# Six-axis industrial robot arm, 80 kg, 2250 mm

## Who needs it, and why
Integrators and mid-sized factories order cell equipment from our catalogue. They load castings and machined parts of up to 80 kg into machine tools. They need a floor-mounted arm that reaches two machines from one spot, inside a fenced cell.

## Targets
- Payload: 80 kg, its centre up to 200 mm ahead of the tool face and 100 mm off the tool's axis
- Reach: 2250 mm, from the upright first axis to the wrist centre
- Travel: at least ±150° at the first axis; in the wrist ±150° roll, ±100° bend and ±300° at the tool
- Speed: at least 90°/s on the three main axes and 150°/s on the wrist's
- Repeatability: ±0.1 mm
- Height: no more than 1.95 m when parked upright with the forearm level, for 2 m doors
- Mass: no more than 700 kg, for a one-tonne truck

## Must fit
- Tool face to ISO 9409-1-100-6-M8
- M20 floor anchors
- Our 400 V six-axis cabinet, through one power and one signal cable that unplug at the base

## Use and safety
- Two shifts, 5 to 40 °C, coolant splashes and iron dust
- A mechanical stop on the first axis for full load and speed, to ISO 10218-1
- The arm holds its load when power fails
- Any motor can be changed on site without parting the arm's links

## Volume and cost
- 300 a year
- Parts cost of no more than $16,000, without the cabinet

## Shop and suppliers
We mill, turn, grind, weld, paint and assemble. Nearby firms do forging, die casting, sand and investment casting, extrusion, moulding, sheet metal, gear cutting, heat treatment and electronics. Catalogue drives and bearings are easy to get.

**Design reasoning**

## Splitting 2250 mm between the links
The shoulder stands 310 mm ahead of the waist axis and 515 above the floor. The lower arm is 870 long. The roll axis lies 210 above the elbow, and the wrist centre 1050 ahead of it. At full stretch the forearm counts √(1050² + 210²) = 1071, so the reach is 310 + 870 + 1071 = 2251 mm.

The door limits the lower arm. Parked, the highest pad is at 515 + 870 + 345.5 = 1731 mm. A lower arm of 1100 with a shorter forearm would stand 1961 high and miss the 1950 limit.

## What the load asks at full stretch
The load weighs 785 N. The tool face is 185 ahead of the wrist centre, so the load's centre is 385 ahead of it and 100 to the side, √(385² + 100²) = 398 away.

- Shoulder: 785 × (0.870 + 1.071 + 0.398) = 1840 N m. The links add an estimated 2300, so about 4.1 kN m.
- Elbow: 785 × 1.469 = 1150 N m, plus an estimated 600.
- Bend and roll: 785 × √(0.385² + 0.1²) = 312 N m, plus some 10 for the wrist itself.
- Tool axis: 785 × 0.1 = 79 N m.

## Elbow drive on the elbow, without link or balancer
A parallel link would let the elbow's motor and reducer sit at the shoulder. That takes (20 + 30.5) × 9.81 × 0.87 = 431 N m off the shoulder, a tenth of its load. It costs a second link and its bearings, and it limits how far the arm folds. A balancer has the same fault: another bought unit to relieve a motor that already holds the load. Both lose on cost.

The lower arm stands on one side of the shoulder and elbow. A fork would need a second bearing at each joint, but here the reducers' own main bearings are to carry the arm. The offset is 200 mm. With some 216 kg beyond the elbow joint it twists the arm with 216 × 9.81 × 0.2 = 424 N m, which the closed box bears at 424,000 / (2 × 195 × 113 × 11) = 0.9 MPa.

## Six drives from catalogue units
A planetary reducer with 3 arc minutes of play would let the wrist centre move 2 mm at full reach. All six axes therefore get cycloidal reducers. Encoders stay on the motors, since a second set at the joints would strain the cost aim.

| Axis | Motor × ratio, N m | Rated, N m | Needed, N m |
|---|---|---|---|
| Shoulder | 35 × 159 = 5565 | 4700 | 4100 |
| Elbow | 19 × 145 = 2755 | 2300 | 1750 |
| Roll | 4.8 × 97.5 = 468 | 370 | 322 |
| Bend | 3.2 × 150 = 480 | 400 | 322 |
| Tool | 3.2 × 72.9 = 233 | 180 | 79 |

The ratings leave room for losses and stay within each reducer's own. The waist lifts nothing. Its 28 N m motor and ratio of 98/22 × 31.4 = 140 give more than the reducer's 2548 N m, so the axis is rated at 2500, with 6300 for short peaks.

At waist and roll the leads must pass through the joint. A motor on the axis would force them into an outside loop that winds up. These two reducers are hollow, and their motors stand beside the axis on spur gears. Shoulder and elbow motors lie on their axes and share one design of input shaft. The roll reducer is rated for 980 N m, far above its need, because its main bearings must carry forearm and load: an estimated 3000 N m of tilt at the elbow's peak torque with the load at the tool face, against 3300 allowed.

## A wrist driven by two belts
The wrist motors could sit behind the elbow and drive through long concentric shafts. But both together weigh 7.8 kg. In the forearm, 215 and 335 mm behind the wrist centre, they load the elbow with only 3.9 × 9.81 × (0.835 + 0.715) = 59 N m. So they lie across the forearm, each with a toothed belt under a side cover. One belt drives the bend reducer. The other drives a shaft on the bend axis and a mitre pair to the tool's reducer. The controller must cancel the tool turn that bending adds.

## Iron up to the elbow, aluminium beyond
At 300 a year sand casting suits the hollow links. Die-casting tools would not pay back, and weldments would need much fitting, stress relief and machining. Base, turret and lower arm are ductile iron. As a plain box 206 × 124 with 11 mm walls, the lower arm sees about 33 MPa at the shoulder's peak of 11.8 kN m; its bevelled edges raise that to about 39.

From the elbow outward every kilogram loads the shoulder, so elbow housing, forearm, side covers and wrist body are A356. Most cast faces that are milled carry 3 mm of stock, and walls that leave the mould lengthwise have 1.2° of draft.

Round pieces are turned: the roll adapter and the nose and shaft caps from 6061, the tool flange from 42CrMo4. The spur gears are hobbed from 16MnCr5 and hardened. Flat plates are laser-cut, which needs no tooling.

## Joints that centre once
A carrier's pilot and a dowel in a round hole would fight over the position. Here the pilot centres the link, and the dowel lies in a radial slot that only sets the angle. Friction carries the torque: at the shoulder fifteen M16 at 103 kN hold 15 × 103 × 0.15 × 0.098 = 22.7 kN m, against 11.8 at peak.

At the floor eight M20 anchors share the shoulder's peak torque. With the arm turned toward one of them, 244 from the axis, that torque alone loads it with 11.8 × 10⁶ × 244 / 237,800 = 12.1 kN.

## A waist stop that bends
A rigid stop would pass a crash on to the castings. Instead the turret's lug meets a 45 mm pin of S355 at 171°. The drive's peak gives 6300 / 0.286 = 22 kN, 78 mm above the pin's socket, as the drafted lug touches its top: 192 of 335 MPa, so the pin springs back. In a crash it bends over and is renewed. A 40 mm pin should absorb 2.6 kJ against the 2.1 kJ of full load and speed; both are estimates. But a drive still pushing at its peak adds 6300 × 0.157 = 990 J over the 9° in which the pin bends, 3.1 kJ in all. The funnel lets a 40 mm pin lean by 40° and a 45 mm one by 38°, so at 45 mm the pin takes 2.6 × (45 / 40)³ × 38 / 40 = 3.5 kJ.

The thicker pin also pushes back harder. It bends at about 45³ / 6 × 400 = 6.1 × 10⁶ N mm. As it leans, the lug's lower edge presses on it 67 mm above the socket, with 6.1 / 0.067 = 91 kN. At the lug's root that makes 91 × 0.054 = 4.9 kN m. Even in a soft ductile iron of 250 MPa the lug yields right through only at 47 × 43² / 4 × 250 = 5.4 × 10⁶ N mm. But S355 may harden to 500 MPa, which brings 6.1 kN m. The turret needs an iron of 320 MPa, which holds 7.0, or a thicker lug. The turret's nose is solid for some 30 mm above it, up to the bore for the shoulder motor's leads, as a hollow there would leave the lug on some 15 mm of iron. The socket holds the pin with the upper 23.7 mm of one side. Of the other side's lower 30.3 mm only 18.3 bear, as the pin's groove takes 10 and its bevelled foot 2. That makes 91,000 / (45 × 5.4) = 374 MPa, which is likely to dent the socket. It must be made deeper, and still be looked at when the pin is renewed.

Shoulder, elbow and bend end on polyurethane buffers.

## Twelve leads through four axes
Each motor has a power and an encoder lead, unbroken from the base to its plug. All twelve rise through a 70 mm sleeve in the waist, below which a loose curl takes the twist. Eight go on in a 35 mm conduit along the lower arm. Four pass the roll axis in a 32 mm sleeve and take its ±180° in a coil of three turns inside the forearm's neck.

## Building and servicing it
The arm is built from the floor up: base, waist reducer, turret, shoulder drive, lower arm. Elbow and forearm are built on the bench. The base's connector plate goes on last.

Every motor comes off from outside or from under a side cover. Its brake leaves with it, so tool and load must come off first, the links hang in a hoist's sling, and the grease be drained where its shaft enters a gear room. The sling bears 2300 / 0.87 = 2.6 kN at the elbow for the shoulder's motor, or 600 / 1.05 = 0.6 kN at the wrist for the elbow's, which a hoist that can set up the 590 kg arm holds easily. Grease ports on both sides of each reducer let old grease out as new goes in.

## Check against the brief
- Payload and load centre: met on rated torque. The shoulder, at 4.1 of 4.7 kN m, and the roll axis, at 322 of 370 N m, are the tightest, with estimated link masses. Tilt is to be tested: with the load 200 ahead of the tool face, the roll reducer may pass its 3300 N m at the elbow's peak torque, which may then have to be limited. The other reducers' tilt ratings are to be confirmed.
- Reach: met, 2251 mm.
- Travel: met; waist ±170° (150 asked), roll ±180° (150), bend ±120° (100), tool ±360° (300).
- Speed: to be tested. The axes are set for 100 to 260°/s. At 90°/s the shoulder motor turns at 2385 rpm, or 250 rad/s, where its 5.5 kW give 5500 / 250 × 159 = 3500 N m. Full load at full stretch asks 4100, so there it relies on short overload or must go slower. Holding 90°/s there takes 4.1 × 1.571 × 5565 / 4700 = 7.6 kW with losses, but the need passes 5.5 kW only within 44° of level, for 88 / 90 = 1 s. At 35 × 4100 / 4700 = 30.5 N m a servo motor bears that; how often is to be tested.
- Repeatability: to be tested. The waist gears' 0.2 mm of backlash alone is 0.2 / 98 / 31.4 × 2251 = 0.15 mm at full reach when a point is approached from both sides. The reducers' play comes on top. ISO 9283 measures repeatability from one side, as a taught program comes back to its points; a point that is met from two sides must be taught once for each.
- Height: met, 1.73 of 1.95 m. Mass: met by estimate, 590 of 700 kg.
- Tool face: met, with six M8 on 100 mm, 125 outside, a 63 recess and an 8 mm pin hole. M20 anchors: eight 22 mm holes take them; their pull with the arm's weight added is to be worked out. Cabinet: one power and one signal cable unplug at the base; whether its drives and plugs suit is still to be checked.
- Waist stop: not shown yet. The pin takes an estimated 3.5 kJ against 3.1 with the drive pushing on, but a crash may bring the lug past its limit, and brings the socket past the 250 MPa of a soft iron. Both must be strengthened before release, and a crash then tested. The other buffers bear the drives' peak torque, not an unbraked crash, and roll and tool have only the controller's limits.
- Holding without power: every motor has a spring-applied brake; to be tested. The brakes' torques aren't in the model yet; the shoulder's must hold 4100 / 159 = 26 N m.
- Splashes, dust and two-shift life: seals, paint and grease ports serve them; to be tested. The life of reducers, bearings, belts and leads, and the drives' behaviour from 5 to 40 °C, must first be calculated for the work cycle.
- Motor change: met, with tool and load off and the links in a sling.
- Cost: not costed; quotes must be summed against the $16,000. Catalogue drives, no balancer, one motor type for two wrist axes, sand castings and laser-cut plates serve it.
- Also to be tested: the foot of the turret's arched rib, at an estimated 125 MPa under peak shoulder torque. The cast iron's fatigue limit has to be set against that.
- Without torque sensing at its joints, the arm must stay behind its fence.

design.py (build123d, millimetres) builds the pieces and their assembly, and ends with product, the parts list, where each made piece names the folder of its shop programs. Part 1 of 5:

FILE: design.py
"""Six-axis industrial arm for 80 kg at 2250 mm: cast links, servo motors and cycloidal reducers."""
import math
from functools import cache
from typing import NamedTuple

from build123d import *


# ------------------------------------------------------------------ axes
SHOULDER_X, SHOULDER_Z = 310, 515
ARM_LENGTH = 870  # shoulder to elbow
ROLL_Z = 210  # roll axis above the elbow
FOREARM_LENGTH = 1050  # elbow to wrist centre
FLANGE_X = 185  # wrist centre to tool face
ELBOW_Z = SHOULDER_Z + ARM_LENGTH
WRIST_X, WRIST_Z = SHOULDER_X + FOREARM_LENGTH, ELBOW_Z + ROLL_Z

# ------------------------------------------------------------------ shop sizes
STOCK = 3  # on cast faces that are machined
DRAFT = math.tan(math.radians(1.2))
LEAD = 0.6  # lead-in chamfer of seats
FIT = 0.04  # clearance of a pilot, taken off the shaft
DOWEL_FLOAT = 2  # how far a carrier's dowel may lie in or out along its slot
GRIP = 0.01  # k5 seats in the inner rings of ball bearings; the outer rings slide in H7
FLOAT, END_PLAY = 0.4, 0.2  # along the axis: beside a bearing that must not locate its shaft, and behind a pair that does
BLEND = 8  # between the bodies of a casting
CUTTER_R = 10  # corner of a milled pocket
DRILL_POINT, JIG_POINT = math.tan(math.radians(20)), math.tan(math.radians(31))
PITCH = {3: 0.5, 4: 0.7, 5: 0.8, 6: 1, 8: 1.25, 10: 1.5, 12: 1.75, 16: 2, 20: 2.5}
TAP_DRILL = {3: 2.5, 4: 3.3, 5: 4.2, 6: 5, 8: 6.8, 10: 8.5, 12: 10.2, 16: 14}
CLEAR = {3: 3.4, 4: 4.5, 5: 5.5, 6: 6.6, 8: 9, 10: 11, 12: 13.5, 16: 17.5, 20: 22}
HEAD = {3: 5.5, 4: 7, 5: 8.5, 6: 10, 8: 13, 10: 16, 12: 18, 16: 24}  # ISO 4762
KEY_AF = {3: 2.5, 4: 3, 5: 4, 6: 5, 8: 6, 10: 8, 12: 10, 16: 14}
KEYS = {15: (5, 2.3), 19: (6, 2.8), 22: (6, 2.8), 35: (10, 3.3)}  # DIN 6885: width, and depth in the hub
X, Y, Z = Vector(1, 0, 0), Vector(0, 1, 0), Vector(0, 0, 1)
UP = (Align.CENTER, Align.CENTER, Align.MIN)


class Motor(NamedTuple):
    """A servo motor. Its seat is z = 0, its shaft points to +z and its sockets lie toward +x; nose turns the encoder's from there."""
    name: str
    grams: int
    frame: float
    flange: float
    pilot: float
    pcd: float
    screw: int
    shaft: int
    reach: float
    length: float
    nose: float = 0


class Reducer(NamedTuple):
    """A cycloidal reducer. Its flange starts at z = 0, the spigot lies below and the output face above."""
    name: str
    grams: int
    od: float
    flange: float
    body: float
    spigot: float
    top: float
    out: float
    carrier: float
    pcd: float
    count: int
    screw: int
    out_pcd: float
    out_count: int
    out_screw: int
    dowel: int
    bore: float
    skirt: float = 0  # room for a seal behind the rear bearing


class Holes(NamedTuple):
    """Like holes in a face. kind: through, blind, tapped, tapped through, reamed, jig reamed or slot.
    head: a counterbore's size and depth, and its cone if a twist drill makes it. fine: the pitch of a fine thread."""
    plane: Plane
    spots: list
    d: float
    depth: float
    kind: str
    head: tuple = ()
    fine: float = 0

    @property
    def pitch(self):
        return self.fine or PITCH[self.d]

    @property
    def tap_drill(self):
        return self.d - self.fine if self.fine else TAP_DRILL[self.d]


class Bore(NamedTuple):
    """Steps of (diameter, depth, lead-in) below a face; hole is what the core leaves under the last one."""
    plane: Plane
    steps: list
    hole: float = 0
    through: bool = False


class Circlip(NamedTuple):
    """A circlip and its groove: the seat's diameter, the ring's thickness and width, and the groove's diameter and width."""
    d: float
    thickness: float
    width: float
    groove: float
    slot: float


class Flat(NamedTuple):
    """A machined face: a disc, a ring (with inner) or a rectangle (with width)."""
    plane: Plane
    size: float
    width: float = 0
    inner: float = 0


def facing(way, x=0.0, y=0.0, z=0.0):
    """The plane through a point that looks along way."""
    return Plane((x, y, z), x_dir=Y if way.X else X, z_dir=way)


def back(plane, offset=0.0):
    """The plane that looks the other way, offset along the first one's normal."""
    return Plane(plane.origin + plane.z_dir * offset, x_dir=plane.x_dir, z_dir=-plane.z_dir)


def polar(radius, degrees):
    return radius * math.cos(math.radians(degrees)), radius * math.sin(math.radians(degrees))


def circle_of(pcd, count, first=0.0):
    return [polar(pcd / 2, first + 360 * k / count) for k in range(count)]


def corners(x, y):
    return [(x, y), (-x, y), (-x, -y), (x, -y)]


def o_ring_step(d, cord, below=0):
    """The recess at a pilot's mouth, which squeezes its O-ring by a quarter."""
    return d + 2.8 * cord, below + 0.75 * cord, 0


# ------------------------------------------------------------------ bought drives
SERVO = "with 24 V brake, thermistor and absolute encoder"
WAIST_MOTOR = Motor(f"AC servo motor 400 V 4.4 kW 28 N m, flange 180, {SERVO}", 25000, 180, 18, 114.3, 200, 12, 35, 55, 232, 65)
SHOULDER_MOTOR = Motor(f"AC servo motor 400 V 5.5 kW 35 N m, flange 180, {SERVO}", 29000, 180, 18, 114.3, 200, 12, 35, 55, 245)
ELBOW_MOTOR = Motor(f"AC servo motor 400 V 4 kW 19 N m, flange 180, {SERVO}", 20000, 180, 18, 114.3, 200, 12, 35, 55, 188)
ROLL_MOTOR = Motor(f"AC servo motor 400 V 1.5 kW 4.8 N m, flange 130, {SERVO}", 7500, 130, 12, 110, 145, 8, 22, 35, 165)
WRIST_MOTOR = Motor(f"AC servo motor 400 V 1 kW 3.2 N m, flange 80, {SERVO}", 3900, 80, 8, 70, 90, 6, 19, 45, 152)
MOTOR_PILOT, MOTOR_CORD = 5, 2  # height of a motor's pilot; its O-ring
WAIST_RATIO, SHOULDER_RATIO, ELBOW_RATIO, ROLL_RATIO, BEND_RATIO, FLANGE_RATIO = 31.4, 159, 145, 32.5, 105, 51
WAIST_GEAR = Reducer(f"hollow cycloidal reducer size 260, {WAIST_RATIO} to 1, 2548 N m, sealed at both ends", 58000, 388, 27, 330, 70, 29, 42, 312, 360, 16, 12, 260, 18, 12, 12, 84, 13)
SHOULDER_GEAR = Reducer(f"cycloidal reducer size 500, {SHOULDER_RATIO} to 1, 4900 N m", 50000, 325, 22, 275, 64, 36, 60, 250, 300, 20, 12, 196, 16, 16, 12, 56)
ELBOW_GEAR = Reducer(f"cycloidal reducer size 250, {ELBOW_RATIO} to 1, 2450 N m", 30500, 262, 20, 220, 62, 34, 50, 200, 242, 16, 10, 164, 14, 12, 10, 56)
# The roll reducer is sized by its main bearings, which carry forearm and payload: 1070 N m at rest, and 3000 at the elbow's peak torque.
ROLL_GEAR = Reducer(f"hollow cycloidal reducer size 100, {ROLL_RATIO} to 1, 980 N m, roller main bearings for 3300 N m of tilt", 15500, 208, 18, 172, 42, 38, 49, 152, 194, 16, 8, 124, 12, 10, 8, 44)
BEND_GEAR = Reducer(f"cycloidal reducer size 42, {BEND_RATIO} to 1, 412 N m", 6300, 159, 12, 130, 5, 54, 60, 112, 146, 16, 6, 88, 10, 10, 8, 25)
FLANGE_GEAR = Reducer(f"cycloidal reducer size 25, {FLANGE_RATIO} to 1, 245 N m", 3800, 133, 14, 108, 38, 22, 28, 94, 122, 12, 5, 78, 12, 6, 6, 25)
CASE_CORD = 3  # O-ring under a large reducer's flange
MAIN_SEAL, REAR_SEAL, LIP_GRIP = 6, 10, 0.8  # widths of the lip seals between a reducer's case and its carrier, and how far the carrier spreads their lips
CARRIER_RING, CARRIER_SEAT = 62, 60  # the O-ring round the bore in a reducer's output face is a size over its recess, and lies against the wall
INPUT_SEAL, WAIST_SEAL, ROLL_SEAL = (50, 72, 8), (80, 100, 10), (40, 62, 7)  # bore, outside, width
BEND_SEAL, SHAFT_SEAL = (25, 40, 6), (15, 26, 7)  # where the belts drive into the wrist
WAIST_BEARING, ROLL_BEARING, FORK_BEARING = (100, 125, 13), (60, 78, 10), (80, 100, 10)
SHAFT_BEARING, NOSE_BEARING, BEND_BEARING = (15, 32, 9), (25, 47, 12), (17, 35, 10)  # 6002, 6005 and 6003
NOSE_CIRCLIP, BEND_CIRCLIP = Circlip(NOSE_BEARING[0], 1.2, 3, 23.9, 1.3), Circlip(BEND_BEARING[1], 1.5, 3.4, 37, 1.6)  # DIN 471 and DIN 472
INPUT_SEAT, INPUT_WAY = 15, 58  # the input seal's floor under a motor's seat; the cored way behind it
BUFFER_D, BUFFER_H, BUFFER_M, BUFFER_STUD = 35, 15, 10, 10
STOP_R, BUFFER_Y = 184, 120  # the buffers of shoulder and elbow
STOP_RIM = STOP_R + 18
LUG_Y, POST_Y = (165, 104), 132  # root and end of the lower arm's lugs; end of the posts that they meet
PLUG_M, PLUG_PITCH, PLUG_LENGTH, FILL_WAY = 10, 1, 8, 6  # grease ports M10 x 1, which also take a nipple, and the way behind them
PLUG_COLLAR, PLUG_RING = (14, 3), (10.2, 13.5, 1)  # DIN 908 and DIN 7603


def case_spots(gear):
    return circle_of(gear.pcd, gear.count, 180 / gear.count)


def output_spots(gear):
    """A dowel takes the place at -x. The one at +x is taken by the waist's pinion, and by the roll reducer's grease inlet."""
    spots = circle_of(gear.out_pcd, gear.out_count)
    return [s for k, s in enumerate(spots) if k != gear.out_count // 2 and (k or gear not in (WAIST_GEAR, ROLL_GEAR))]


def dowel_hole(plane, gear):
    return Holes(plane, [(-gear.out_pcd / 2, 0)], gear.dowel, gear.dowel + 2, "reamed")


def dowel_slot(plane, gear):
    """It points at the axis: the carrier's pilot alone centres the joint, and the slot's flanks clock it."""
    return dowel_hole(plane, gear)._replace(d=gear.dowel + FIT, kind="slot")


def motor_spots(motor):
    return circle_of(motor.pcd, 4, 45)


def motor_bore(plane, motor):
    return Bore(plane, [o_ring_step(motor.pilot, MOTOR_CORD), (motor.pilot, MOTOR_PILOT + 1, LEAD), (INPUT_SEAL[1], INPUT_SEAT, LEAD)], INPUT_WAY)


def port(plane, spots=((0, 0),), wall=0):
    """Threads for grease plugs; blind, or through a wall."""
    return Holes(plane, list(spots), PLUG_M, wall or PLUG_LENGTH + 4, "tapped through" if wall else "tapped", fine=PLUG_PITCH)


def fill_holes(plane, depth):
    """A grease plug's thread and the way behind it."""
    return port(plane), Holes(plane, [(0, 0)], FILL_WAY, depth, "through")


def gauge_hole(plane):
    """One of the two at each axis; a gauge with two pins drops into them at the axis's zero."""
    return Holes(plane, [(0, 0)], 4, 7, "jig reamed")


def buffer_hole(plane):
    return Holes(plane, [(0, 0)], BUFFER_M, BUFFER_STUD + 3, "tapped")


def lug_face(at, x, side):
    """A buffer's seat on the drafted flank of a lug of the lower arm."""
    flank = Plane((x - side * (LUG_Y[0] - BUFFER_Y) * DRAFT, BUFFER_Y, STOP_R), x_dir=Z, z_dir=(side, -DRAFT, 0))
    return Plane(at * flank.location)


def rounded_box(x0, x1, y0, y1, r):
    return [(x1 - r, y0 + r, r), (x1 - r, y1 - r, r), (x0 + r, y1 - r, r), (x0 + r, y0 + r, r)]


# ------------------------------------------------------------------ base
DRUM_R, DRUM_H, DRUM_WALL, DRUM_RIM = 207, 195, 12, 34
FOOT_H, FOOT_BOLT = 32, (193, 149)
FOOT = [(175, 70, 10), (220, 135, 12), (220, 195, 12), (195, 220, 12), (135, 220, 12), (70, 175, 10)]
BOX_H, BOX_END, BOX_WALL = 232, -480, 12
BOX = [(-180, -52, 10), (-180, 52, 10), (-325, 82, -20), (-388, 120, 20), (BOX_END + 12, 128, 12), (BOX_END + 12, -128, 12), (-388, -120, 20), (-325, -82, -20)]
BOX_ROOM = [(-170, -38, 10), (-170, 38, 10), (-325, 82, -33), (-388, 120, 8), (BOX_END + 26, 118, 10), (BOX_END + 26, -118, 10), (-388, -120, 8), (-325, -82, -33)]
BOX_MOUTH, BOX_MOUTH_R, BOX_MID = (220, 150), 15, 112
# The waist's stop is a steel pin, which the turret's lug meets at 171 degrees. It bears the drive's peak torque (22 kN) and springs back. A crash bends it over
# in its funnel at up to 91 kN, through 38 degrees at most, which takes 3.5 kJ in 9 degrees of the waist: 80 kg at full reach and speed bring 2.1, and a drive
# that pushes on brings 1.0. It is then renewed.
WAIST_LUG_R, STOP_PIN_D, STOP_PIN_Z = 286, 45, (142, 196, 276)  # the pin's foot, the mouth of its socket and its top
STOP_FUNNEL, STOP_BRIDGE = (27, 57), (40, 10)  # half the funnel's width at its floor and at its rim; half the length of the bridge under it, and its floor
STOP_GROOVE, STOP_SCREW_Z, STOP_WALL_Y = (41, 10), 154, 59  # the pin's groove and the set screw in it; the box's far wall there
BOX_RIDGE = rounded_box(-356, -328, -16, 16, 8)  # as high as the pin
TRANSPORT_PAD, TRANSPORT_PAD_AT = (44, 40), (-440, 98, 240)
TRANSPORT_LUG, TRANSPORT_LUG_Y = [(-236, 248, 5), (-236, 226, 5), (-200, 226, 5), (-200, 248, 5)], 92
NAME_PAD, NAME_PAD_Y, NAME_PAD_Z = (-75, 55, 20), -211, 150
FLOOR_MOUTH, FLOOR_D, FLOOR_T, FLOOR_SUNK, FLOOR_RING = 296, 340, 4, 11, 24
WAIST_AT = Plane((0, 0, DRUM_H))
BASE_SOLE = facing(-Z)
BASE_TOP = Flat(WAIST_AT, WAIST_GEAR.od + 6, inner=WAIST_GEAR.body - 2 * STOCK)
BASE_SEAT = Bore(WAIST_AT, [o_ring_step(WAIST_GEAR.body, CASE_CORD), (WAIST_GEAR.body, DRUM_RIM + 2, LEAD)], through=True)
BASE_RECESS = Bore(BASE_SOLE, [(FLOOR_D + 2, FLOOR_SUNK, 0)], FLOOR_MOUTH)
WAIST_CASE_HOLES = Holes(WAIST_AT, case_spots(WAIST_GEAR), 12, 23, "tapped")
FLOOR_BOLTS = Holes(facing(Z, z=FOOT_H), corners(*FOOT_BOLT) + corners(*FOOT_BOLT[::-1]), CLEAR[20], FOOT_H, "through", (38, 2))
FOOT_PINS = Holes(facing(-Z), corners(200, 200), 8, FOOT_H, "through", (18, 8, JIG_POINT))  # they hold the casting on the mill
FOOT_DOWELS = Holes(facing(Z, z=FOOT_H), FOOT_PINS.spots[1::2], 12, FOOT_H, "jig reamed through")  # two of them, opened up for the pins that put the robot back in its place
PAD_FACES = [Flat(facing(Z, TRANSPORT_PAD_AT[0], TRANSPORT_PAD_AT[1] * s, TRANSPORT_PAD_AT[2]), TRANSPORT_PAD[0] + 8, TRANSPORT_PAD[1] + 8) for s in (1, -1)]
BASE_EARTH = Holes(PAD_FACES[0].plane, [(-10, 0)], 8, 12.5, "tapped")  # for the site's earth conductor, on the far pad's bare face
BASE_BOND = Holes(PAD_FACES[0].plane, [(12, 0)], 5, 8, "tapped")  # for the wire to the connector plate
BASE_GAUGE = gauge_hole(facing(Y, y=DRUM_R - 3, z=DRUM_H - 17))
WAIST_DRAIN = port(facing(Y, y=WAIST_GEAR.od / 2, z=WAIST_GEAR.flange / 2))  # in the reducer's flange
FLOOR_HOLES = Holes(BASE_SOLE.offset(-FLOOR_SUNK), circle_of(320, 6, 30), 6, FLOOR_RING - FLOOR_SUNK, "tapped through")
BOX_FACE = Plane((BOX_END, 0, BOX_MID), x_dir=-Y, z_dir=-X)
BOX_HOLES = Holes(BOX_FACE, corners(119, 88) + corners(40, 88), 6, 10, "tapped")
NAME_HOLES = Holes(facing(-Y, -10, NAME_PAD_Y, NAME_PAD_Z), [(-48, 0), (48, 0)], 8, 8, "blind")
TRANSPORT_HOLES = [Holes(facing(Y * s, -218, TRANSPORT_LUG_Y * s, 238), [(0, 0)], 10, 16, "tapped") for s in (1, -1)]
STOP_SOCKET = Bore(facing(Z, -WAIST_LUG_R, z=STOP_PIN_Z[1]), [(STOP_PIN_D, STOP_PIN_Z[1] - STOP_PIN_Z[0], LEAD)])
STOP_SCREW_HOLE = Holes(facing(Y, -WAIST_LUG_R, STOP_WALL_Y, STOP_SCREW_Z), [(0, 0)], 8, STOP_WALL_Y - STOP_PIN_D / 2, "tapped through", (CLEAR[8], 20, JIG_POINT))
STOP_DRAIN = Holes(facing(Y, -WAIST_LUG_R, STOP_WALL_Y, STOP_PIN_Z[1] + 2), [(0, 0)], 6, STOP_WALL_Y - STOP_PIN_D / 2, "through")  # of the funnel

# ------------------------------------------------------------------ turret
HUB_R, HUB_Z = 167, 225
DISC_R, DISC_Z, DISC_TOP, CROWN_R, CROWN_Z = 192, 282, 330, 98, 336
WAIST_MODULE, WAIST_TEETH = 2, (22, 98)
WAIST_CENTRES = WAIST_MODULE * sum(WAIST_TEETH) / 2
WAIST_MOTOR_ANGLE, WAIST_MOTOR_TURN, WAIST_MOTOR_Z = 230, 157, 358
TROUGH_R, TROUGH_Z, ENTRY, ENTRY_Y = 42, 292, (88, 16), 158  # the trough and the slot for its entry block
TROUGH_SILL = (60, 296)  # its floor is higher over the waist seal
BARREL_Y, BARREL_R = (-48, 100), (155, 168)
BOWL_R, BOWL_FLOOR = (136, 127), 0
SHOULDER_WALL = 32
NOSE = [(20, -176, 176, 284, 328), (85, -160, 160, 285, 330), (150, -118, 132, 288, 338), (215, -72, 108, 300, 366), (280, -44, 97, 314, 400), (345, -32, 94, 342, 420)]  # x, y0, y1, z0, z1
TURRET_ARCH_Y = (68, BARREL_Y[1])
ARCH_HEEL = [(-150, 350, -20), (-154, 322, 7)]  # the arch's back runs out into the disc in a radius
TURRET_ARCH = [(270, 300, 371), (152, 328, 282), *ARCH_HEEL, (-112, 318, 20), (160, 330, 20), (300, 380, 20), (300, 651, 20)]
TURRET_WINDOW = [(68, 467, 71), (140, 364, 195), (-45, 342, 20), (80, 362, 40), (160, 410, 30), (150, 470, 30)]
WAIST_LUG, WAIST_LUG_Z = rounded_box(WAIST_LUG_R - 24, WAIST_LUG_R + 24, -22, 22, 6), 260
SHOULDER_STOPS = [(27, 152), (0, -82)]  # each lug's angle on the lower arm, and the shoulder's angle at which its buffer meets a post
SHOULDER_LUG_W, SHOULDER_POST, SHOULDER_CORBEL = 28, 48, (24, 40)  # half a lug's thickness; a post's, and the corbel under it
WAIST_GEAR_AT = Plane((0, 0, DRUM_H), x_dir=polar(1, WAIST_MOTOR_ANGLE) + (0,))
WAIST_MOTOR_SEAT = Plane(polar(WAIST_CENTRES, WAIST_MOTOR_ANGLE) + (WAIST_MOTOR_Z,), x_dir=polar(1, WAIST_MOTOR_TURN) + (0,))
TURRET_SOLE = back(WAIST_GEAR_AT, HUB_Z - DRUM_H)
TURRET_FACE = Flat(TURRET_SOLE, 2 * HUB_R + 6, inner=WAIST_GEAR.carrier - 2 * STOCK)
# The carrier's pilot centres the turret, and enters before the wheel's bearing slides into its seat.
TURRET_BORE = Bore(TURRET_SOLE, [(WAIST_GEAR.carrier, DRUM_H + WAIST_GEAR.out - HUB_Z, LEAD), (208, 42, 0), (WAIST_BEARING[1], 52 + FLOAT, LEAD), (114, 54, 0), (WAIST_SEAL[1], 65, LEAD)], 2 * TROUGH_R)
WAIST_OUT = back(WAIST_GEAR_AT, WAIST_GEAR.out)
WAIST_OUT_HOLES = Holes(WAIST_OUT, output_spots(WAIST_GEAR), 12, 22, "tapped")
WAIST_DOWEL = dowel_slot(WAIST_OUT, WAIST_GEAR)
WAIST_MOTOR_FACE = Flat(WAIST_MOTOR_SEAT, 186, 186)
WAIST_MOTOR_BORE = motor_bore(WAIST_MOTOR_SEAT, WAIST_MOTOR)
WAIST_MOTOR_HOLES = Holes(WAIST_MOTOR_SEAT, motor_spots(WAIST_MOTOR), 12, 20, "tapped")
SHOULDER_MOTOR_SEAT = Plane((SHOULDER_X, BOWL_FLOOR, SHOULDER_Z), x_dir=-Z, z_dir=-Y)
SHOULDER_MOTOR_FACE = Flat(SHOULDER_MOTOR_SEAT, 248, inner=WAIST_MOTOR.pilot - 2 * STOCK)
SHOULDER_MOTOR_BORE = motor_bore(SHOULDER_MOTOR_SEAT, SHOULDER_MOTOR)
SHOULDER_MOTOR_HOLES = Holes(SHOULDER_MOTOR_SEAT, motor_spots(SHOULDER_MOTOR), 12, 20, "tapped")
SHOULDER_AT = facing(Y, SHOULDER_X, BARREL_Y[1], SHOULDER_Z)
SHOULDER_FACE = Flat(SHOULDER_AT, SHOULDER_GEAR.od + 3, inner=SHOULDER_GEAR.body - 2 * STOCK)
SHOULDER_SEAT = Bore(SHOULDER_AT, [o_ring_step(SHOULDER_GEAR.body, CASE_CORD), (SHOULDER_GEAR.body, 36, LEAD)], through=True)
SHOULDER_CASE_HOLES = Holes(SHOULDER_AT, case_spots(SHOULDER_GEAR), 12, 21, "tapped")
ARCH_HOLES = Holes(facing(-Y, y=TURRET_ARCH_Y[0]), [(42, 565), (78, 567)], 8, TURRET_ARCH_Y[1] - TURRET_ARCH_Y[0], "through")
DISC_HOLES = Holes(facing(Z, z=DISC_TOP), [polar(178, a) for a in (62, 165, 185)], 6.6, DISC_TOP - DISC_Z, "through")  # they hold the casting on the mill
LID_HOLES = Holes(facing(Z, z=CROWN_Z), [(60, -50), (60, 50), (-58, 44), (51, 160), (-51, 160)], 5, 10, "tapped")
WAIST_FILLS = [fill_holes(Plane((0, 0, 252), x_dir=Z, z_dir=polar(1, a) + (0,)).offset(HUB_R), 66) for a in (-57, 140)]  # the inlet; a vent
TURRET_GAUGES = [gauge_hole(facing(Y, y=HUB_R, z=255)), gauge_hole(facing(X, SHOULDER_X + BARREL_R[1] - 1, 85, SHOULDER_Z))]
LEAD_WAY = [(30, -14, 26, 301, 326), (100, -18, 26, 298, 323), (165, -40, 70, 301, 326), (215, -42, 85, 315, 350), (255, -38, 75, 323, 360)]  # the nose's hollow, which ends ahead of the waist's lug
HUB_WEB = [(-44, -22, 10), (100, -42, -12), (200, -56, 10), (200, 108, 10), (88, 56, -18), (74, 64, -20), (44, 220, 10), (-44, 220, 10)]  # walls the trough and the nose's hollow off from the grease
HUB_RIB_Y = (TURRET_ARCH_Y[0] + 6, TURRET_ARCH_Y[1] - 6)
HUB_RIB = [(-190, 255, 5), (-87, 255, 5), (-72, 274, -10), (-45, 289, 5), (-45, 315, 5), (-190, 315, 5)]  # across the hub's hollow, it ties the arch's foot to the bolted ring
LEAD_EXIT, LEAD_EXIT_D = Plane((232, -23, 338), x_dir=Y, z_dir=(0.68, 0, 0.73)), 36  # from there into the bowl, for the shoulder motor's leads
CLIP_BOLT = 27  # from the conduit to the screw of its clip
TRAY_W, TRAY_Y, TRAY_T = 72, (170, 332), 5  # it carries the conduit out over the waist's stop, 16 above it
TRAY_HOLES = Holes(facing(Z, z=TROUGH_Z), [(x, TRAY_Y[0] + 9) for x in (CLIP_BOLT, -CLIP_BOLT)], 6, TROUGH_Z - DISC_Z, "tapped through")
TRAY_CLIP_HOLE = Holes(facing(Z, z=TRAY_T), [(CLIP_BOLT, TRAY_Y[1] - 10)], 6, TRAY_T, "tapped through")
LID_LEDGE, LID_LEDGE_T = rounded_box(-100, 40, -102, -60, 4), 8  # beside the motor's pad it roofs the cable bore, so that the lid beds all round
SHOULDER_FILLS = port(SHOULDER_MOTOR_SEAT, [(108, 0), (-108, 0)], SHOULDER_WALL)  # drain and outlet behind the reducer; the inlet is in the lower arm

# ------------------------------------------------------------------ lower arm, about the shoulder axis
ARM_Y, ARM_PARTING, ARM_WALL = (138, 262), 200, 11
ARM_PROUD = ARM_Y[1] + 3  # the bosses' rims and the pads of the far face, on which the casting lies in the mill
ARM_FRONT, ARM_BACK, ARM_BEVEL = 137, -69, (30, 24)
ARM = [(0, 0, ARM_FRONT), (ARM_FRONT - 900, 700, 900), (0, ARM_LENGTH, 122), (ARM_BACK - 200, 686, -200), (ARM_BACK - 200, 210, -200)]
ARM_BOSSES = [(0, 143, 130, 116), (ARM_LENGTH, 125, 119, 102)]  # z; radius at the parting, at the far rim and of the pocket
ARM_ROOM = rounded_box(ARM_BACK, ARM_FRONT, 142, 742, 50)
ARM_DUCT, ARM_DUCT_Y = rounded_box(-42, 62, 60, ARM_LENGTH - 40, 20), (196, 250)
ARM_GATE = 24  # the pad where the runner is cut off
ARM_WEB, CLIP_Y = (25, 22), 207
SHOULDER_LUGS = [Rot(0, angle, 0) for angle, _ in SHOULDER_STOPS]
SHOULDER_LUG_ENDS = (226, STOP_RIM)
SHOULDER_LUG_BACKING = rounded_box(-80, 150, 120, 235, 12)  # the wall is thicker behind those lugs
HOSE_PADS, HOSE_PAD = [(34, 290), (34, 580)], (70, 30)  # on the far face, for the clamps of a tool's hose
ELBOW_STOPS = [(60, 76, 50), (7, -166, 65)]  # each post's angle from upright on the elbow housing, the elbow's angle at which it meets its buffer, and its thickness
POST_FACE, ELBOW_LUG_T, ELBOW_LUG_R = 9, 40, [(150, STOP_RIM), (STOP_R - 18, 226)]


class Stop(NamedTuple):
    """A post on the elbow housing and the lug on the lower arm that it meets; side is 1 for the forward fold."""
    side: int
    post_at: Location
    post: list
    lug_at: Location
    lug: list


def elbow_stop(angle, overrun, thickness, radii):
    side, lug = (1 if overrun > 0 else -1), POST_FACE + BUFFER_H
    return Stop(side, Rot(0, angle, 0), rounded_box(*sorted((side * POST_FACE, side * (POST_FACE - thickness))), 118, STOP_RIM, 6),
                Pos(0, 0, ARM_LENGTH) * Rot(0, angle + overrun, 0), rounded_box(*sorted((side * lug, side * (lug + ELBOW_LUG_T))), *radii, 6))


STOPS = [elbow_stop(*stop, radii) for stop, radii in zip(ELBOW_STOPS, ELBOW_LUG_R)]
SHOULDER_OUT_Y, ELBOW_SEAT_Y = BARREL_Y[1] + SHOULDER_GEAR.out, 100
ELBOW_OUT_Y = ELBOW_SEAT_Y + ELBOW_GEAR.out
ARM_ENDS = [(0, SHOULDER_GEAR, SHOULDER_OUT_Y, ARM_WEB[0]), (ARM_LENGTH, ELBOW_GEAR, ELBOW_OUT_Y, ARM_WEB[1])]
ARM_SEATS = [Bore(facing(-Y, 0, ARM_Y[0], z), [(gear.carrier, y - ARM_Y[0], LEAD), o_ring_step(CARRIER_SEAT, MOTOR_CORD, y - ARM_Y[0])]) for z, gear, y, web in ARM_ENDS]
ARM_DOWELS = [dowel_slot(facing(-Y, 0, y, z), gear) for z, gear, y, web in ARM_ENDS]
ARM_RINGS = [Flat(facing(Y, 0, y + web, z), gear.out_pcd + 32, inner=gear.out_pcd - 32) for z, gear, y, web in ARM_ENDS]
ARM_BOLTS = [Holes(facing(Y, 0, y + web, z), output_spots(gear), CLEAR[gear.out_screw], web, "through") for z, gear, y, web in ARM_ENDS]
ARM_VENTS = [Holes(facing(-Y, 0, y, z), [(56, 0), (-56, 0)], 6.6, web + STOCK, "through", (18, 8, JIG_POINT)) for z, gear, y, web in ARM_ENDS]  # they hold the casting on the mill
ARM_CLIP_HOLES = [Holes(facing(Y, CLIP_BOLT, CLIP_Y, z), [(0, 0)], 6, 13, "tapped") for z in (15, ARM_LENGTH - 15)]
ARM_BUFFER_HOLES = [buffer_hole(lug_face(at, SHOULDER_LUG_W * s, s)) for at, s in zip(SHOULDER_LUGS, (1, -1))]
ARM_BUFFER_HOLES += [buffer_hole(lug_face(stop.lug_at, stop.side * (POST_FACE + BUFFER_H), -stop.side)) for stop in STOPS]
ARM_EARTH = Holes(facing(Y, 44, SHOULDER_OUT_Y + ARM_WEB[0] + 2 * STOCK, -34), [(0, 0)], 5, 8, "tapped")  # on a boss that is faced and left bare
ARM_EARTH_FACE = Flat(ARM_EARTH.plane, 26)
HOSE_HOLES = [Holes(facing(Y, x, ARM_PROUD, z), [(-22, 0), (22, 0)], 6, 8, "tapped") for x, z in HOSE_PADS]
ARM_FILLS = [fill_holes(facing(Y, -22, y + web + STOCK, z + (9 if z else -9)), web + STOCK) for z, gear, y, web in ARM_ENDS]  # inlets into the carriers' bores, beside the conduit
ARM_GAUGES = [gauge_hole(facing(X, r, 170, z)) for z, r, _, _ in ARM_BOSSES]

# ------------------------------------------------------------------ elbow housing, about the elbow axis
ELBOW_R, ELBOW_FACE_Y, ELBOW_MOTOR_Y, ELBOW_WALL = 136, -17, -20, 32
ELBOW_BOSS = [(0, 0, ELBOW_R), (-50, ELBOW_R - 54, 54), (-50, 12, 94)]
ELBOW_GUSSET, ELBOW_GUSSET_Y = [(40, -10, 80), (290, -60, -164), (290, 125, 12), (215, 170, 15), (160, 152, -26), (40, 96, 30)], (-15, 62)
ELBOW_POCKET, ELBOW_POCKET_Y = [(143, 56, 7), (168, 88, 7), (160, 100, 7), (112, 98, 7)], 30
ELBOW_ARCH_Y = (-10, 24)
ELBOW_ARCH = [(160, 70, 264), (120, 60, 249), (-60, 15, 97), (0, 0, 60), (235, 235, 20), (232, 305, 20)]
ELBOW_WINDOW = [(126, 100, 196), (-45, 132, 24), (150, 170, 40), (160, 250, 45)]
ROLL_R, ROLL_BACK, ROLL_FRONT, ROLL_SEAT_X = 112, 190, 322, 285
ROLL_BOSS = (58, 10)  # behind the barrel, for the grommet of the wrist's leads
ROLL_MODULE, ROLL_TEETH = 1.5, (30, 90)
ROLL_CENTRES = ROLL_MODULE * sum(ROLL_TEETH) / 2
ROLL_MOTOR_X, ROLL_BLOCK = 168, (228, 264)
TOP_PAD, TOP_PAD_Z = (208, 292, 42), 345
SIDE_PAD, SIDE_PAD_Y = rounded_box(196, 250, 268, 320, 6), -58
ELBOW_MOTOR_SEAT = Plane((0, ELBOW_MOTOR_Y, 0), x_dir=-Z, z_dir=-Y)
ELBOW_MOTOR_FACE = Flat(ELBOW_MOTOR_SEAT, 194, 194)
ELBOW_MOTOR_BORE = motor_bore(ELBOW_MOTOR_SEAT, ELBOW_MOTOR)
ELBOW_MOTOR_HOLES = Holes(ELBOW_MOTOR_SEAT, motor_spots(ELBOW_MOTOR), 12, 20, "tapped")
ELBOW_AT = facing(Y, y=ELBOW_SEAT_Y)
ELBOW_FACE = Flat(ELBOW_AT, ELBOW_GEAR.od + 8, inner=ELBOW_GEAR.body - 2 * STOCK)
ELBOW_SEAT = Bore(ELBOW_AT, [o_ring_step(ELBOW_GEAR.body, CASE_CORD), (ELBOW_GEAR.body, 32, LEAD)], through=True)
ELBOW_CASE_HOLES = Holes(ELBOW_AT, case_spots(ELBOW_GEAR), 10, 23, "tapped")
ROLL_AT, ROLL_MOUTH = facing(X, ROLL_SEAT_X, 0, ROLL_Z), facing(X, ROLL_FRONT, 0, ROLL_Z)
ROLL_MOUTH_D = ROLL_GEAR.od + 2
ROLL_FACE = Flat(ROLL_MOUTH, 2 * ROLL_R + 6, inner=ROLL_MOUTH_D - 2 * STOCK)
ROLL_BORE = Bore(ROLL_MOUTH, [(ROLL_MOUTH_D, ROLL_FRONT - ROLL_SEAT_X, LEAD), o_ring_step(ROLL_GEAR.body, CASE_CORD, ROLL_FRONT - ROLL_SEAT_X), (ROLL_GEAR.body, 105, LEAD), (ROLL_BEARING[1], 115 + FLOAT, LEAD), (71, 117, 0), (ROLL_SEAL[1], 125, LEAD)], 44)
ROLL_CASE_HOLES = Holes(ROLL_AT, case_spots(ROLL_GEAR), 8, 19, "tapped")
ROLL_MOTOR_SEAT = Plane((ROLL_MOTOR_X, -ROLL_CENTRES, ROLL_Z), x_dir=-Y, z_dir=-X)
ROLL_MOTOR_FACE = Flat(ROLL_MOTOR_SEAT, 140, 140)
ROLL_MOTOR_BORE = motor_bore(ROLL_MOTOR_SEAT, ROLL_MOTOR)
ROLL_MOTOR_HOLES = Holes(ROLL_MOTOR_SEAT, motor_spots(ROLL_MOTOR), 8, 16, "tapped")
TOP_PAD_HOLES = Holes(facing(Z, 250, 0, TOP_PAD_Z), [(0, -22), (0, 22)], 10, 14, "tapped")
ELBOW_TIES = Holes(facing(Y, y=ELBOW_ARCH_Y[1]), [(-88, -165), (125, -314)], 6.6, ELBOW_ARCH_Y[1] - ELBOW_ARCH_Y[0], "through")  # they hold the casting on the mill
PAD_TIES = Holes(facing(-X, TOP_PAD[0], 0, TOP_PAD_Z - 12), [(33, 0), (-33, 0)], 9, TOP_PAD[1] - TOP_PAD[0], "through")  # likewise
CONDUIT_END, CLIP_PAD_Z = (100, 60), 133  # x and y where the leads leave the conduit
CLIP_PAD = rounded_box(62, 146, 70, CLIP_PAD_Z, 8)
ELBOW_CLIP_HOLE = Holes(Plane((CONDUIT_END[0] + CLIP_BOLT, 75, CLIP_PAD_Z - 75 * DRAFT), x_dir=X, z_dir=(0, DRAFT, 1)), [(0, 0)], 6, 12, "tapped")
ELBOW_GAUGES = [gauge_hole(facing(X, ELBOW_R - 1, 80)), gauge_hole(facing(Z, ROLL_FRONT - 14, 0, ROLL_Z + ROLL_R))._replace(kind="jig reamed through")]
ELBOW_FILLS = [port(Plane((0, 31, 0), x_dir=Y, z_dir=Vector(math.sin(a), 0, math.cos(a))).offset(ELBOW_R - 0.7), wall=29) for a in map(math.radians, (140, 195))]  # outlet and drain; the inlet is in the lower arm
ROLL_FILLS = [port(Plane((232, 0, ROLL_Z), x_dir=X, z_dir=(0, *polar(1, a))).offset(104), wall=20) for a in (-40, 40)]  # drain and outlet; the inlet is in the adapter

# ------------------------------------------------------------------ forearm, about the wrist centre
ADAPTER_R, ADAPTER_X, ADAPTER_PILOT = 100, (325, 366), (90, 8)  # x from the elbow
NECK_END, NECK_FLANGE, NECK_R, NECK_WALL = ADAPTER_X[1] - FOREARM_LENGTH, 22, 73, 7
FLARE_X, BAY, CROTCH_X = (-505, -385), (100, 80), -135  # the bay's half width and half height
CHEEK = [(-370, 0, 91), (0, 0, 102)]
CHEEK_Y, CHEEK_ROUND, CHEEK_RIM = (62, 112), 26, 22
TINE_Y, DECK_Y = 70, 86  # a tine's inner face; the floor of the belt room
BAY_BOSS = (-219, 0, 16, 86)
BAY_PAD, BAY_PAD_Z = rounded_box(-425, -375, 38, 76, 8), 103
BEND_OVERRUN, BEND_STOP_X, BEND_RIB_W = 122, 109, 21  # where the wrist meets its buffers; how far along its nose; half the width of their rib in the crotch
COVER_H, COVER_ROUND, COVER_WALL, COVER_INSET, COVER_SEAT, GASKET_T = 38, 33, 6, 13, 16, 1
COVER_SPOTS = [(CHEEK[0][0] - CHEEK[0][2] + COVER_INSET, 0), (CHEEK[1][2] - COVER_INSET, 0), *[(x, s * z) for x, z in ((-340, 79), (-198, 83), (-56, 87)) for s in (1, -1)]]
BELT_PITCH, BELT_W, BELT_Y, PULLEY_TEETH, BELT_TEETH = 5, 15, 123, (28, 40), (120, 168)  # HTD 5M
PLATE, PLATE_T, PLATE_BOLT, PLATE_SLOT, MOTOR_WINDOW = (132, 96), 8, (54, 30), 6, (43, 58)
PLATE_EYE = (-55, 0)  # a spring gauge pulls here while the screws are tightened


def belt_centres(teeth):
    r1, r2 = (n * BELT_PITCH / (2 * math.pi) for n in PULLEY_TEETH)
    free = teeth * BELT_PITCH - math.pi * (r1 + r2)
    return (free + math.sqrt(free ** 2 - 8 * (r2 - r1) ** 2)) / 4


BEND_DECK, FLANGE_DECK = (facing(Y * s, -belt_centres(n), DECK_Y * s) for s, n in zip((-1, 1), BELT_TEETH))
RIMS = [facing(Y * s, y=CHEEK_Y[1] * s) for s in (-1, 1)]
RIM_HOLES = [Holes(rim, COVER_SPOTS, 5, 12, "tapped") for rim in RIMS]
BEND_AT = facing(Y, y=-DECK_Y - BEND_GEAR.flange)
BEND_SEAT = Bore(RIMS[0], [(BEND_GEAR.od + 3, CHEEK_Y[1] - DECK_Y, 0), (BEND_GEAR.body, CHEEK_Y[1] - TINE_Y + 4, LEAD)], through=True)
BEND_CASE_HOLES = Holes(facing(-Y, y=-DECK_Y), case_spots(BEND_GEAR), 6, DECK_Y - TINE_Y, "tapped through")
FORK_SEAT = Bore(RIMS[1], [(BEND_GEAR.od + 3, CHEEK_Y[1] - DECK_Y, 0), (FORK_BEARING[1], CHEEK_Y[1] - TINE_Y + 4, LEAD)], through=True)  # plain, to be bored through the other tine
FORK_CAP, FORK_CAP_HOLES = (126, 95, 4), Holes(facing(Y, y=DECK_Y), circle_of(113, 6), 5, DECK_Y - TINE_Y, "tapped through")
DECK_FACES = [Flat(deck, PLATE[0] + 8, PLATE[1] + 8) for deck in (BEND_DECK, FLANGE_DECK)]
DECK_HOLES = [Holes(deck, corners(*PLATE_BOLT), 6, DECK_Y - TINE_Y, "tapped through") for deck in (BEND_DECK, FLANGE_DECK)]
DECK_TIES = [Holes(facing(Y * s, y=(DECK_Y + STOCK) * s), [(x, z) for x in (-275, -153) for z in (59, -59)], 6.6, 45, "through") for s in (-1, 1)]  # they hold the casting on the mill
NECK_FACE = facing(-X, NECK_END)
NECK_SEAT = Bore(NECK_FACE, [(ADAPTER_PILOT[0], NECK_FLANGE + 2, LEAD)], through=True)
NECK_SPOTS = circle_of(174, 12, 15)
NECK_HOLES = Holes(NECK_FACE, NECK_SPOTS, CLEAR[8], NECK_FLANGE, "through")
NECK_DOWEL = Holes(NECK_FACE, [(-87, 0)], ROLL_GEAR.dowel, 10, "reamed")
NECK_BACK, NECK_CUTTER, NECK_PATH = 2, (63, 6), (108.5, 70.5)  # stock under the screws' washers; the disc cutter that takes it off, and the radius and half angle of its two arcs
COIL_R, COIL_D, COIL_CLIP_BOLT = 46, 21, 20  # the coil in which the wrist's four leads take the roll's twist; their bundle; from it to its clip's screw
COIL_TURNS, COIL_PITCH, SLACK_PITCH = 3, 26, 42  # behind the clip the coil runs on, wider spaced, as slack for taking a motor out
CLAMP_X, CLAMP_RIB = -508, (18, 10)  # the face of that clip's rib in the neck, and the rib's width and thickness
CLAMP_HOLE = Holes(facing(-X, CLAMP_X, COIL_R - COIL_CLIP_BOLT).rotated((180, 0, 0)), [(0, 0)], 6, CLAMP_RIB[1], "tapped through")
NECK_TIES = Holes(NECK_FACE, [(0, 90), (0, -90)], 5, NECK_FLANGE, "through", (14, 6, JIG_POINT))  # they hold the casting on the mill

# ------------------------------------------------------------------ wrist, about the wrist centre
WRIST_R, WRIST_Y, NOSE_R, NOSE_END = 74, 68, 67, 128
MITRE_MODULE, MITRE_TEETH, MITRE_BACK, MITRE_HUB, MITRE_FACE, SHIM = 2, 20, 40, 26, 9, (15.1, 21, 1)
CARTRIDGE_D, CARTRIDGE_Y = 48, (38, 88, 97)  # its inner end, its flange's face and its outer end
BEND_OUT = back(BEND_AT, BEND_GEAR.out).rotated((0, 180, 0))  # the dowel lies toward the nose, where a screw would break into the grease
WRIST_NEAR, WRIST_FAR, FLANGE_AT = facing(-Y, y=-WRIST_Y), facing(Y, y=WRIST_Y), facing(X, NOSE_END)
BEND_SUNK = WRIST_Y + BEND_OUT.origin.Y
BEND_RECESS = Bore(WRIST_NEAR, [(BEND_GEAR.body + 4, 26, LEAD), (BEND_GEAR.carrier, BEND_SUNK, LEAD), o_ring_step(CARRIER_SEAT, MOTOR_CORD, BEND_SUNK)], 52)  # its hole joins the reducer's grease to the mitre gears'
BEND_OUT_HOLES = Holes(BEND_OUT, output_spots(BEND_GEAR), BEND_GEAR.out_screw, 24, "tapped")  # nine screws at 38 kN hold 2250 N m by friction
BEND_DOWEL = dowel_slot(BEND_OUT, BEND_GEAR)
CARTRIDGE_SEAT = Bore(WRIST_FAR, [o_ring_step(CARTRIDGE_D, MOTOR_CORD), (CARTRIDGE_D, 28, LEAD)], through=True)
CARTRIDGE_HOLES = Holes(WRIST_FAR, circle_of(64, 6, 30), 5, 12, "tapped")
NOSE_BEARING_X, NOSE_FLOOR_X = 60, 85
THROAT_D, THROAT_X = 44, 20  # the mitre gear passes it on its way in, so it is machined in line with the seats
NOSE_BORE = Bore(FLANGE_AT, [o_ring_step(FLANGE_GEAR.body, MOTOR_CORD), (FLANGE_GEAR.body, NOSE_END - NOSE_FLOOR_X, LEAD), (NOSE_BEARING[1], NOSE_END - NOSE_BEARING_X, LEAD),
                             (THROAT_D, NOSE_END - THROAT_X, 0)], THROAT_D - 2 * STOCK)
FLANGE_CASE_HOLES = Holes(FLANGE_AT, case_spots(FLANGE_GEAR), 5, 13, "tapped")
WRIST_FILLS = [fill_holes(Plane((0, 0, 0), x_dir=Y, z_dir=(x, 0, z)).offset(WRIST_R), 24) for x, z in (polar(1, 155), polar(1, 205))]  # outlet and drain; the inlets are in the tool flange and the bend cover
FOREARM_GAUGE, WRIST_GAUGES = gauge_hole(facing(Z, 0, 100, CHEEK[1][2])), [gauge_hole(facing(Z, 0, 56, WRIST_R)), gauge_hole(facing(-Z, NOSE_END - 18, 0, -NOSE_R))]


def bend_stop(side):
    """A buffer's seat in the fork's crotch, which faces the nose at the end of its swing."""
    along, across = (Vector(x, 0, z * side) for x, z in (polar(1, BEND_OVERRUN), polar(1, BEND_OVERRUN + 90)))
    return Plane(along * BEND_STOP_X + across * (NOSE_R + BUFFER_H), x_dir=Y, z_dir=-across)

BEND_BUFFER_HOLES = [buffer_hole(bend_stop(side)) for side in (1, -1)]


# ================================================================== modelling helpers
def turned(profile):
    """What an outline of (radius, z) sweeps about Z."""
    with BuildPart() as part:
        with BuildSketch(Plane.XZ):
            Polygon(*profile, align=None)
        revolve(axis=Axis.Z)
    return part.part


def tube(outer, inner, z0, z1):
    return turned([(inner / 2, z0), (outer / 2, z0), (outer / 2, z1), (inner / 2, z1)])


def spot(along, u, v, w):
    return Vector(*{"z": (u, v, w), "y": (u, w, v), "x": (w, u, v)}[along])


def wrap(circles, inset=0.0, along="z", w=0.0):
    """The outline that runs anticlockwise round circles (u, v, radius); one of negative radius makes a hollow."""
    normals, edges = [], []
    for (u0, v0, r0), (u1, v1, r1) in zip(circles, circles[1:] + circles[:1]):
        normals.append(math.atan2(v1 - v0, u1 - u0) - math.acos((r0 - r1) / math.hypot(u1 - u0, v1 - v0)))

    def on(k, angle):
        u, v, r = circles[k % len(circles)]
        return spot(along, u + (r - inset) * math.cos(angle), v + (r - inset) * math.sin(angle), w)

    for k, leave in enumerate(normals):
        arrive = normals[k - 1]
        turn = (leave - arrive) % math.tau - (math.tau if circles[k][2] < 0 else 0)
        edges += [Edge.make_three_point_arc(on(k, arrive), on(k, arrive + turn / 2), on(k, leave)), Edge.make_line(on(k, leave), on(k + 1, leave))]
    return Wire(edges)


def slab(outline, rows, along="z"):
    """A drafted prism: rows give (place along the axis, inset of the outline)."""
    return Solid.make_loft([wrap(outline, inset, along, w) for w, inset in rows], ruled=True)


def drafted(outline, start, end, along="z", edge=0.0):
    """A prism that narrows from start to end, where its edge is rounded."""
    solid = slab(outline, [(start, 0), (end, abs(end - start) * DRAFT)], along)
    return solid.fillet(edge, solid.faces().sort_by(Axis((0, 0, 0), spot(along, 0, 0, end - start)))[-1].edges()) if edge else solid


def oval(x, y0, y1, z0, z1, fullness):
    """A section across X: an ellipse at fullness 2, nearly a box at 5."""
    def swell(t):
        return math.copysign(abs(t) ** (2 / fullness), t)
    points = [(x, (y0 + y1 + (y1 - y0) * swell(c)) / 2, (z0 + z1 + (z1 - z0) * swell(s)) / 2) for c, s in circle_of(2, 24, -82.5)]
    return Wire([Edge.make_spline(points, periodic=True, parameters=list(range(25)))])


def place(plane, spots):
    return [plane.location * Pos(*s) for s in spots]


def drill(*patterns):
    """Cuts holes in the part being built."""
    for holes in patterns:
        r, deep = holes.d / 2, -holes.depth
        profile = [(0, 2), (r, 2)] if not holes.head else [(0, 2), (holes.head[0] / 2, 2), (holes.head[0] / 2, -holes.head[1]), (r, -holes.head[1] - sum(holes.head[2:]) * (holes.head[0] / 2 - r))]
        if holes.kind == "tapped":
            core, floor = holes.tap_drill / 2, deep - 3 * holes.pitch
            profile += [(r, deep), (core, deep), (core, floor), (0, floor - core * DRILL_POINT)]
        elif holes.kind == "reamed":
            profile += [(r, deep), (r - 0.1, deep), (r - 0.1, deep - 1), (0, deep - 1 - (r - 0.1) * DRILL_POINT)]
        elif holes.kind in ("blind", "jig reamed"):
            profile += [(r, deep), (0, deep - r * (DRILL_POINT if holes.kind == "blind" else JIG_POINT))]
        else:
            profile += [(r, deep - 2), (0, deep - 2)]
        shape = turned(profile)
        add([at * shape for at in place(holes.plane, holes.spots)], mode=Mode.SUBTRACT)


def slot(*patterns):
    """Cuts dowels' slots in the part being built."""
    for holes in patterns:
        with BuildSketch(holes.plane) as outline:
            with Locations(*holes.spots):
                SlotCenterToCenter(2 * DOWEL_FLOAT, holes.d)
        extrude(outline.sketch, amount=-holes.depth, mode=Mode.SUBTRACT)


def bore(*bores):
    """Cuts stepped bores, each seat with its lead-in."""
    for plane, steps, _, _ in bores:
        profile, above = [(0, STOCK + 1), (steps[0][0] / 2 + steps[0][2], STOCK + 1)], 0
        for k, (d, depth, lead) in enumerate(steps):
            profile += [(d / 2 + lead, -above), (d / 2, -above - lead)] if lead else [(d / 2, -above)] * bool(k)
            profile.append((d / 2, -depth))
            above = depth
        add(plane * turned(profile + [(0, -above)]), mode=Mode.SUBTRACT)


def skim(*flats):
    """Takes the stock off machined faces."""
    for plane, size, width, inner in flats:
        stock = slab(rounded_box(-size / 2, size / 2, -width / 2, width / 2, CUTTER_R), [(0, 0), (STOCK + 1, 0)]) if width else tube(size, inner, 0, STOCK + 1)
        add(plane * stock, mode=Mode.SUBTRACT)


def cored(bores, length=0):
    """The room that a core leaves for a bore, with stock all round; its hole runs on to length."""
    profile, above = [(0, STOCK + 1)], STOCK + 1
    for d, depth, _ in bores.steps:
        if depth > STOCK:
            profile += [(d / 2 - STOCK, above), (d / 2 - STOCK, STOCK - depth)]
            above = STOCK - depth
    if length:
        profile += [(bores.hole / 2, above), (bores.hole / 2, -length)]
    return bores.plane * turned(profile + [(0, profile[-1][1])])


# ================================================================== castings
@cache
def base_skin():
    with BuildPart() as skin:
        top = DRUM_R - DRUM_H * DRAFT
        add(turned([(0, -STOCK), (DRUM_R, -STOCK), (top, DRUM_H - 6), (top - 8, DRUM_H + STOCK), (0, DRUM_H + STOCK)]))
        with PolarLocations(0, 4):
            add(drafted(FOOT, -STOCK, FOOT_H, edge=4))
        fillet([e for e in skin.edges(Select.NEW) if e.center().Z > 0], BLEND)
        box = drafted(BOX, -STOCK, BOX_H, edge=8)
        add(box - turned([(0, DRUM_H - 20), (198, DRUM_H - 20), (200, BOX_H + 1), (0, BOX_H + 1)]))
        add(drafted(BOX_RIDGE, BOX_H - 5, STOP_PIN_Z[2], edge=5))
        fillet(skin.edges(Select.NEW), BLEND / 2)
        floor, rim = STOP_FUNNEL
        funnel = [wrap(rounded_box(-x, x, -y, y, 6), w=z) for x, y, z in ((floor, floor, STOP_PIN_Z[1]), (floor + 1.5, rim, BOX_H + 1))]
        add(Pos(-WAIST_LUG_R, 0) * Solid.make_loft(funnel, ruled=True), mode=Mode.SUBTRACT)
        w, h = TRANSPORT_PAD[0] / 2, TRANSPORT_PAD[1] / 2
        add([pad.plane * drafted(rounded_box(-w, w, -h, h, 8), -13, STOCK) for pad in PAD_FACES])
        for side in (1, -1):  # lugs for the transport brackets, on a gusset
            add(slab(TRANSPORT_LUG, [(50 * side, 0), (TRANSPORT_LUG_Y * side, 0)], "y"))
        add(slab([(0, 160, 4), (TRANSPORT_LUG_Y - 6, 222, 4), (6 - TRANSPORT_LUG_Y, 222, 4)], [(-238, 0), (-203, 0)], "x"))
        x0, x1, half = NAME_PAD
        add(slab([(x0 + half, NAME_PAD_Z, half), (x1 - half, NAME_PAD_Z, half)], [(-185, 0), (NAME_PAD_Y + 2, 0), (NAME_PAD_Y, 2)], "y"))
        fillet(skin.edges(Select.NEW), BLEND / 2)
        add(BOX_FACE * slab(rounded_box(-129, 129, -99, 99, 10), [(-12, 0), (0, 0)]))  # pad under the connector plate
    return skin.part


@cache
def base_room():
    with BuildPart() as room:
        r, roof = DRUM_R - DRUM_WALL, DRUM_H - DRUM_RIM
        add(turned([(0, FLOOR_RING), (r - 8, FLOOR_RING), (r, FLOOR_RING + 8), (r - 3, roof - 8), (r - 11, roof), (0, roof)]))
        add([cored(BASE_SEAT), WAIST_AT * tube(WAIST_GEAR.body - 2 * STOCK, 0, -DRUM_RIM - 5, 0), cored(BASE_RECESS, FLOOR_RING + 5)])
        box = drafted(BOX_ROOM, BOX_WALL, BOX_H - BOX_WALL, edge=3)
        half, floor = STOP_BRIDGE
        bridge = slab(rounded_box(-WAIST_LUG_R - half, half - WAIST_LUG_R, STOP_PIN_Z[0] - floor, BOX_H + 10, 10), [(-STOP_WALL_Y, 0), (STOP_WALL_Y, 0)], "y")
        add(box - bridge - tube(2 * DRUM_R + 12, 0, roof - 12, BOX_H) - tube(FLOOR_D + 30, 0, 0, FLOOR_RING + 2))
        add(BOX_FACE * slab(rounded_box(-BOX_MOUTH[0] / 2, BOX_MOUTH[0] / 2, -BOX_MOUTH[1] / 2, BOX_MOUTH[1] / 2, BOX_MOUTH_R), [(-30, 0), (1, 0)]))
    return room.part


def make_base():
    with BuildPart() as base:
        add(base_skin())
        add(base_room(), mode=Mode.SUBTRACT)
        split(bisect_by=BASE_SOLE, keep=Keep.BOTTOM)
        skim(BASE_TOP, *PAD_FACES)
        bore(BASE_SEAT, BASE_RECESS, STOP_SOCKET)
        drill(WAIST_CASE_HOLES, FLOOR_BOLTS, FOOT_PINS, FOOT_DOWELS, FLOOR_HOLES, BOX_HOLES, NAME_HOLES)
        drill(BASE_EARTH, BASE_BOND, BASE_GAUGE, *TRANSPORT_HOLES, STOP_SCREW_HOLE, STOP_DRAIN)
    return base.part
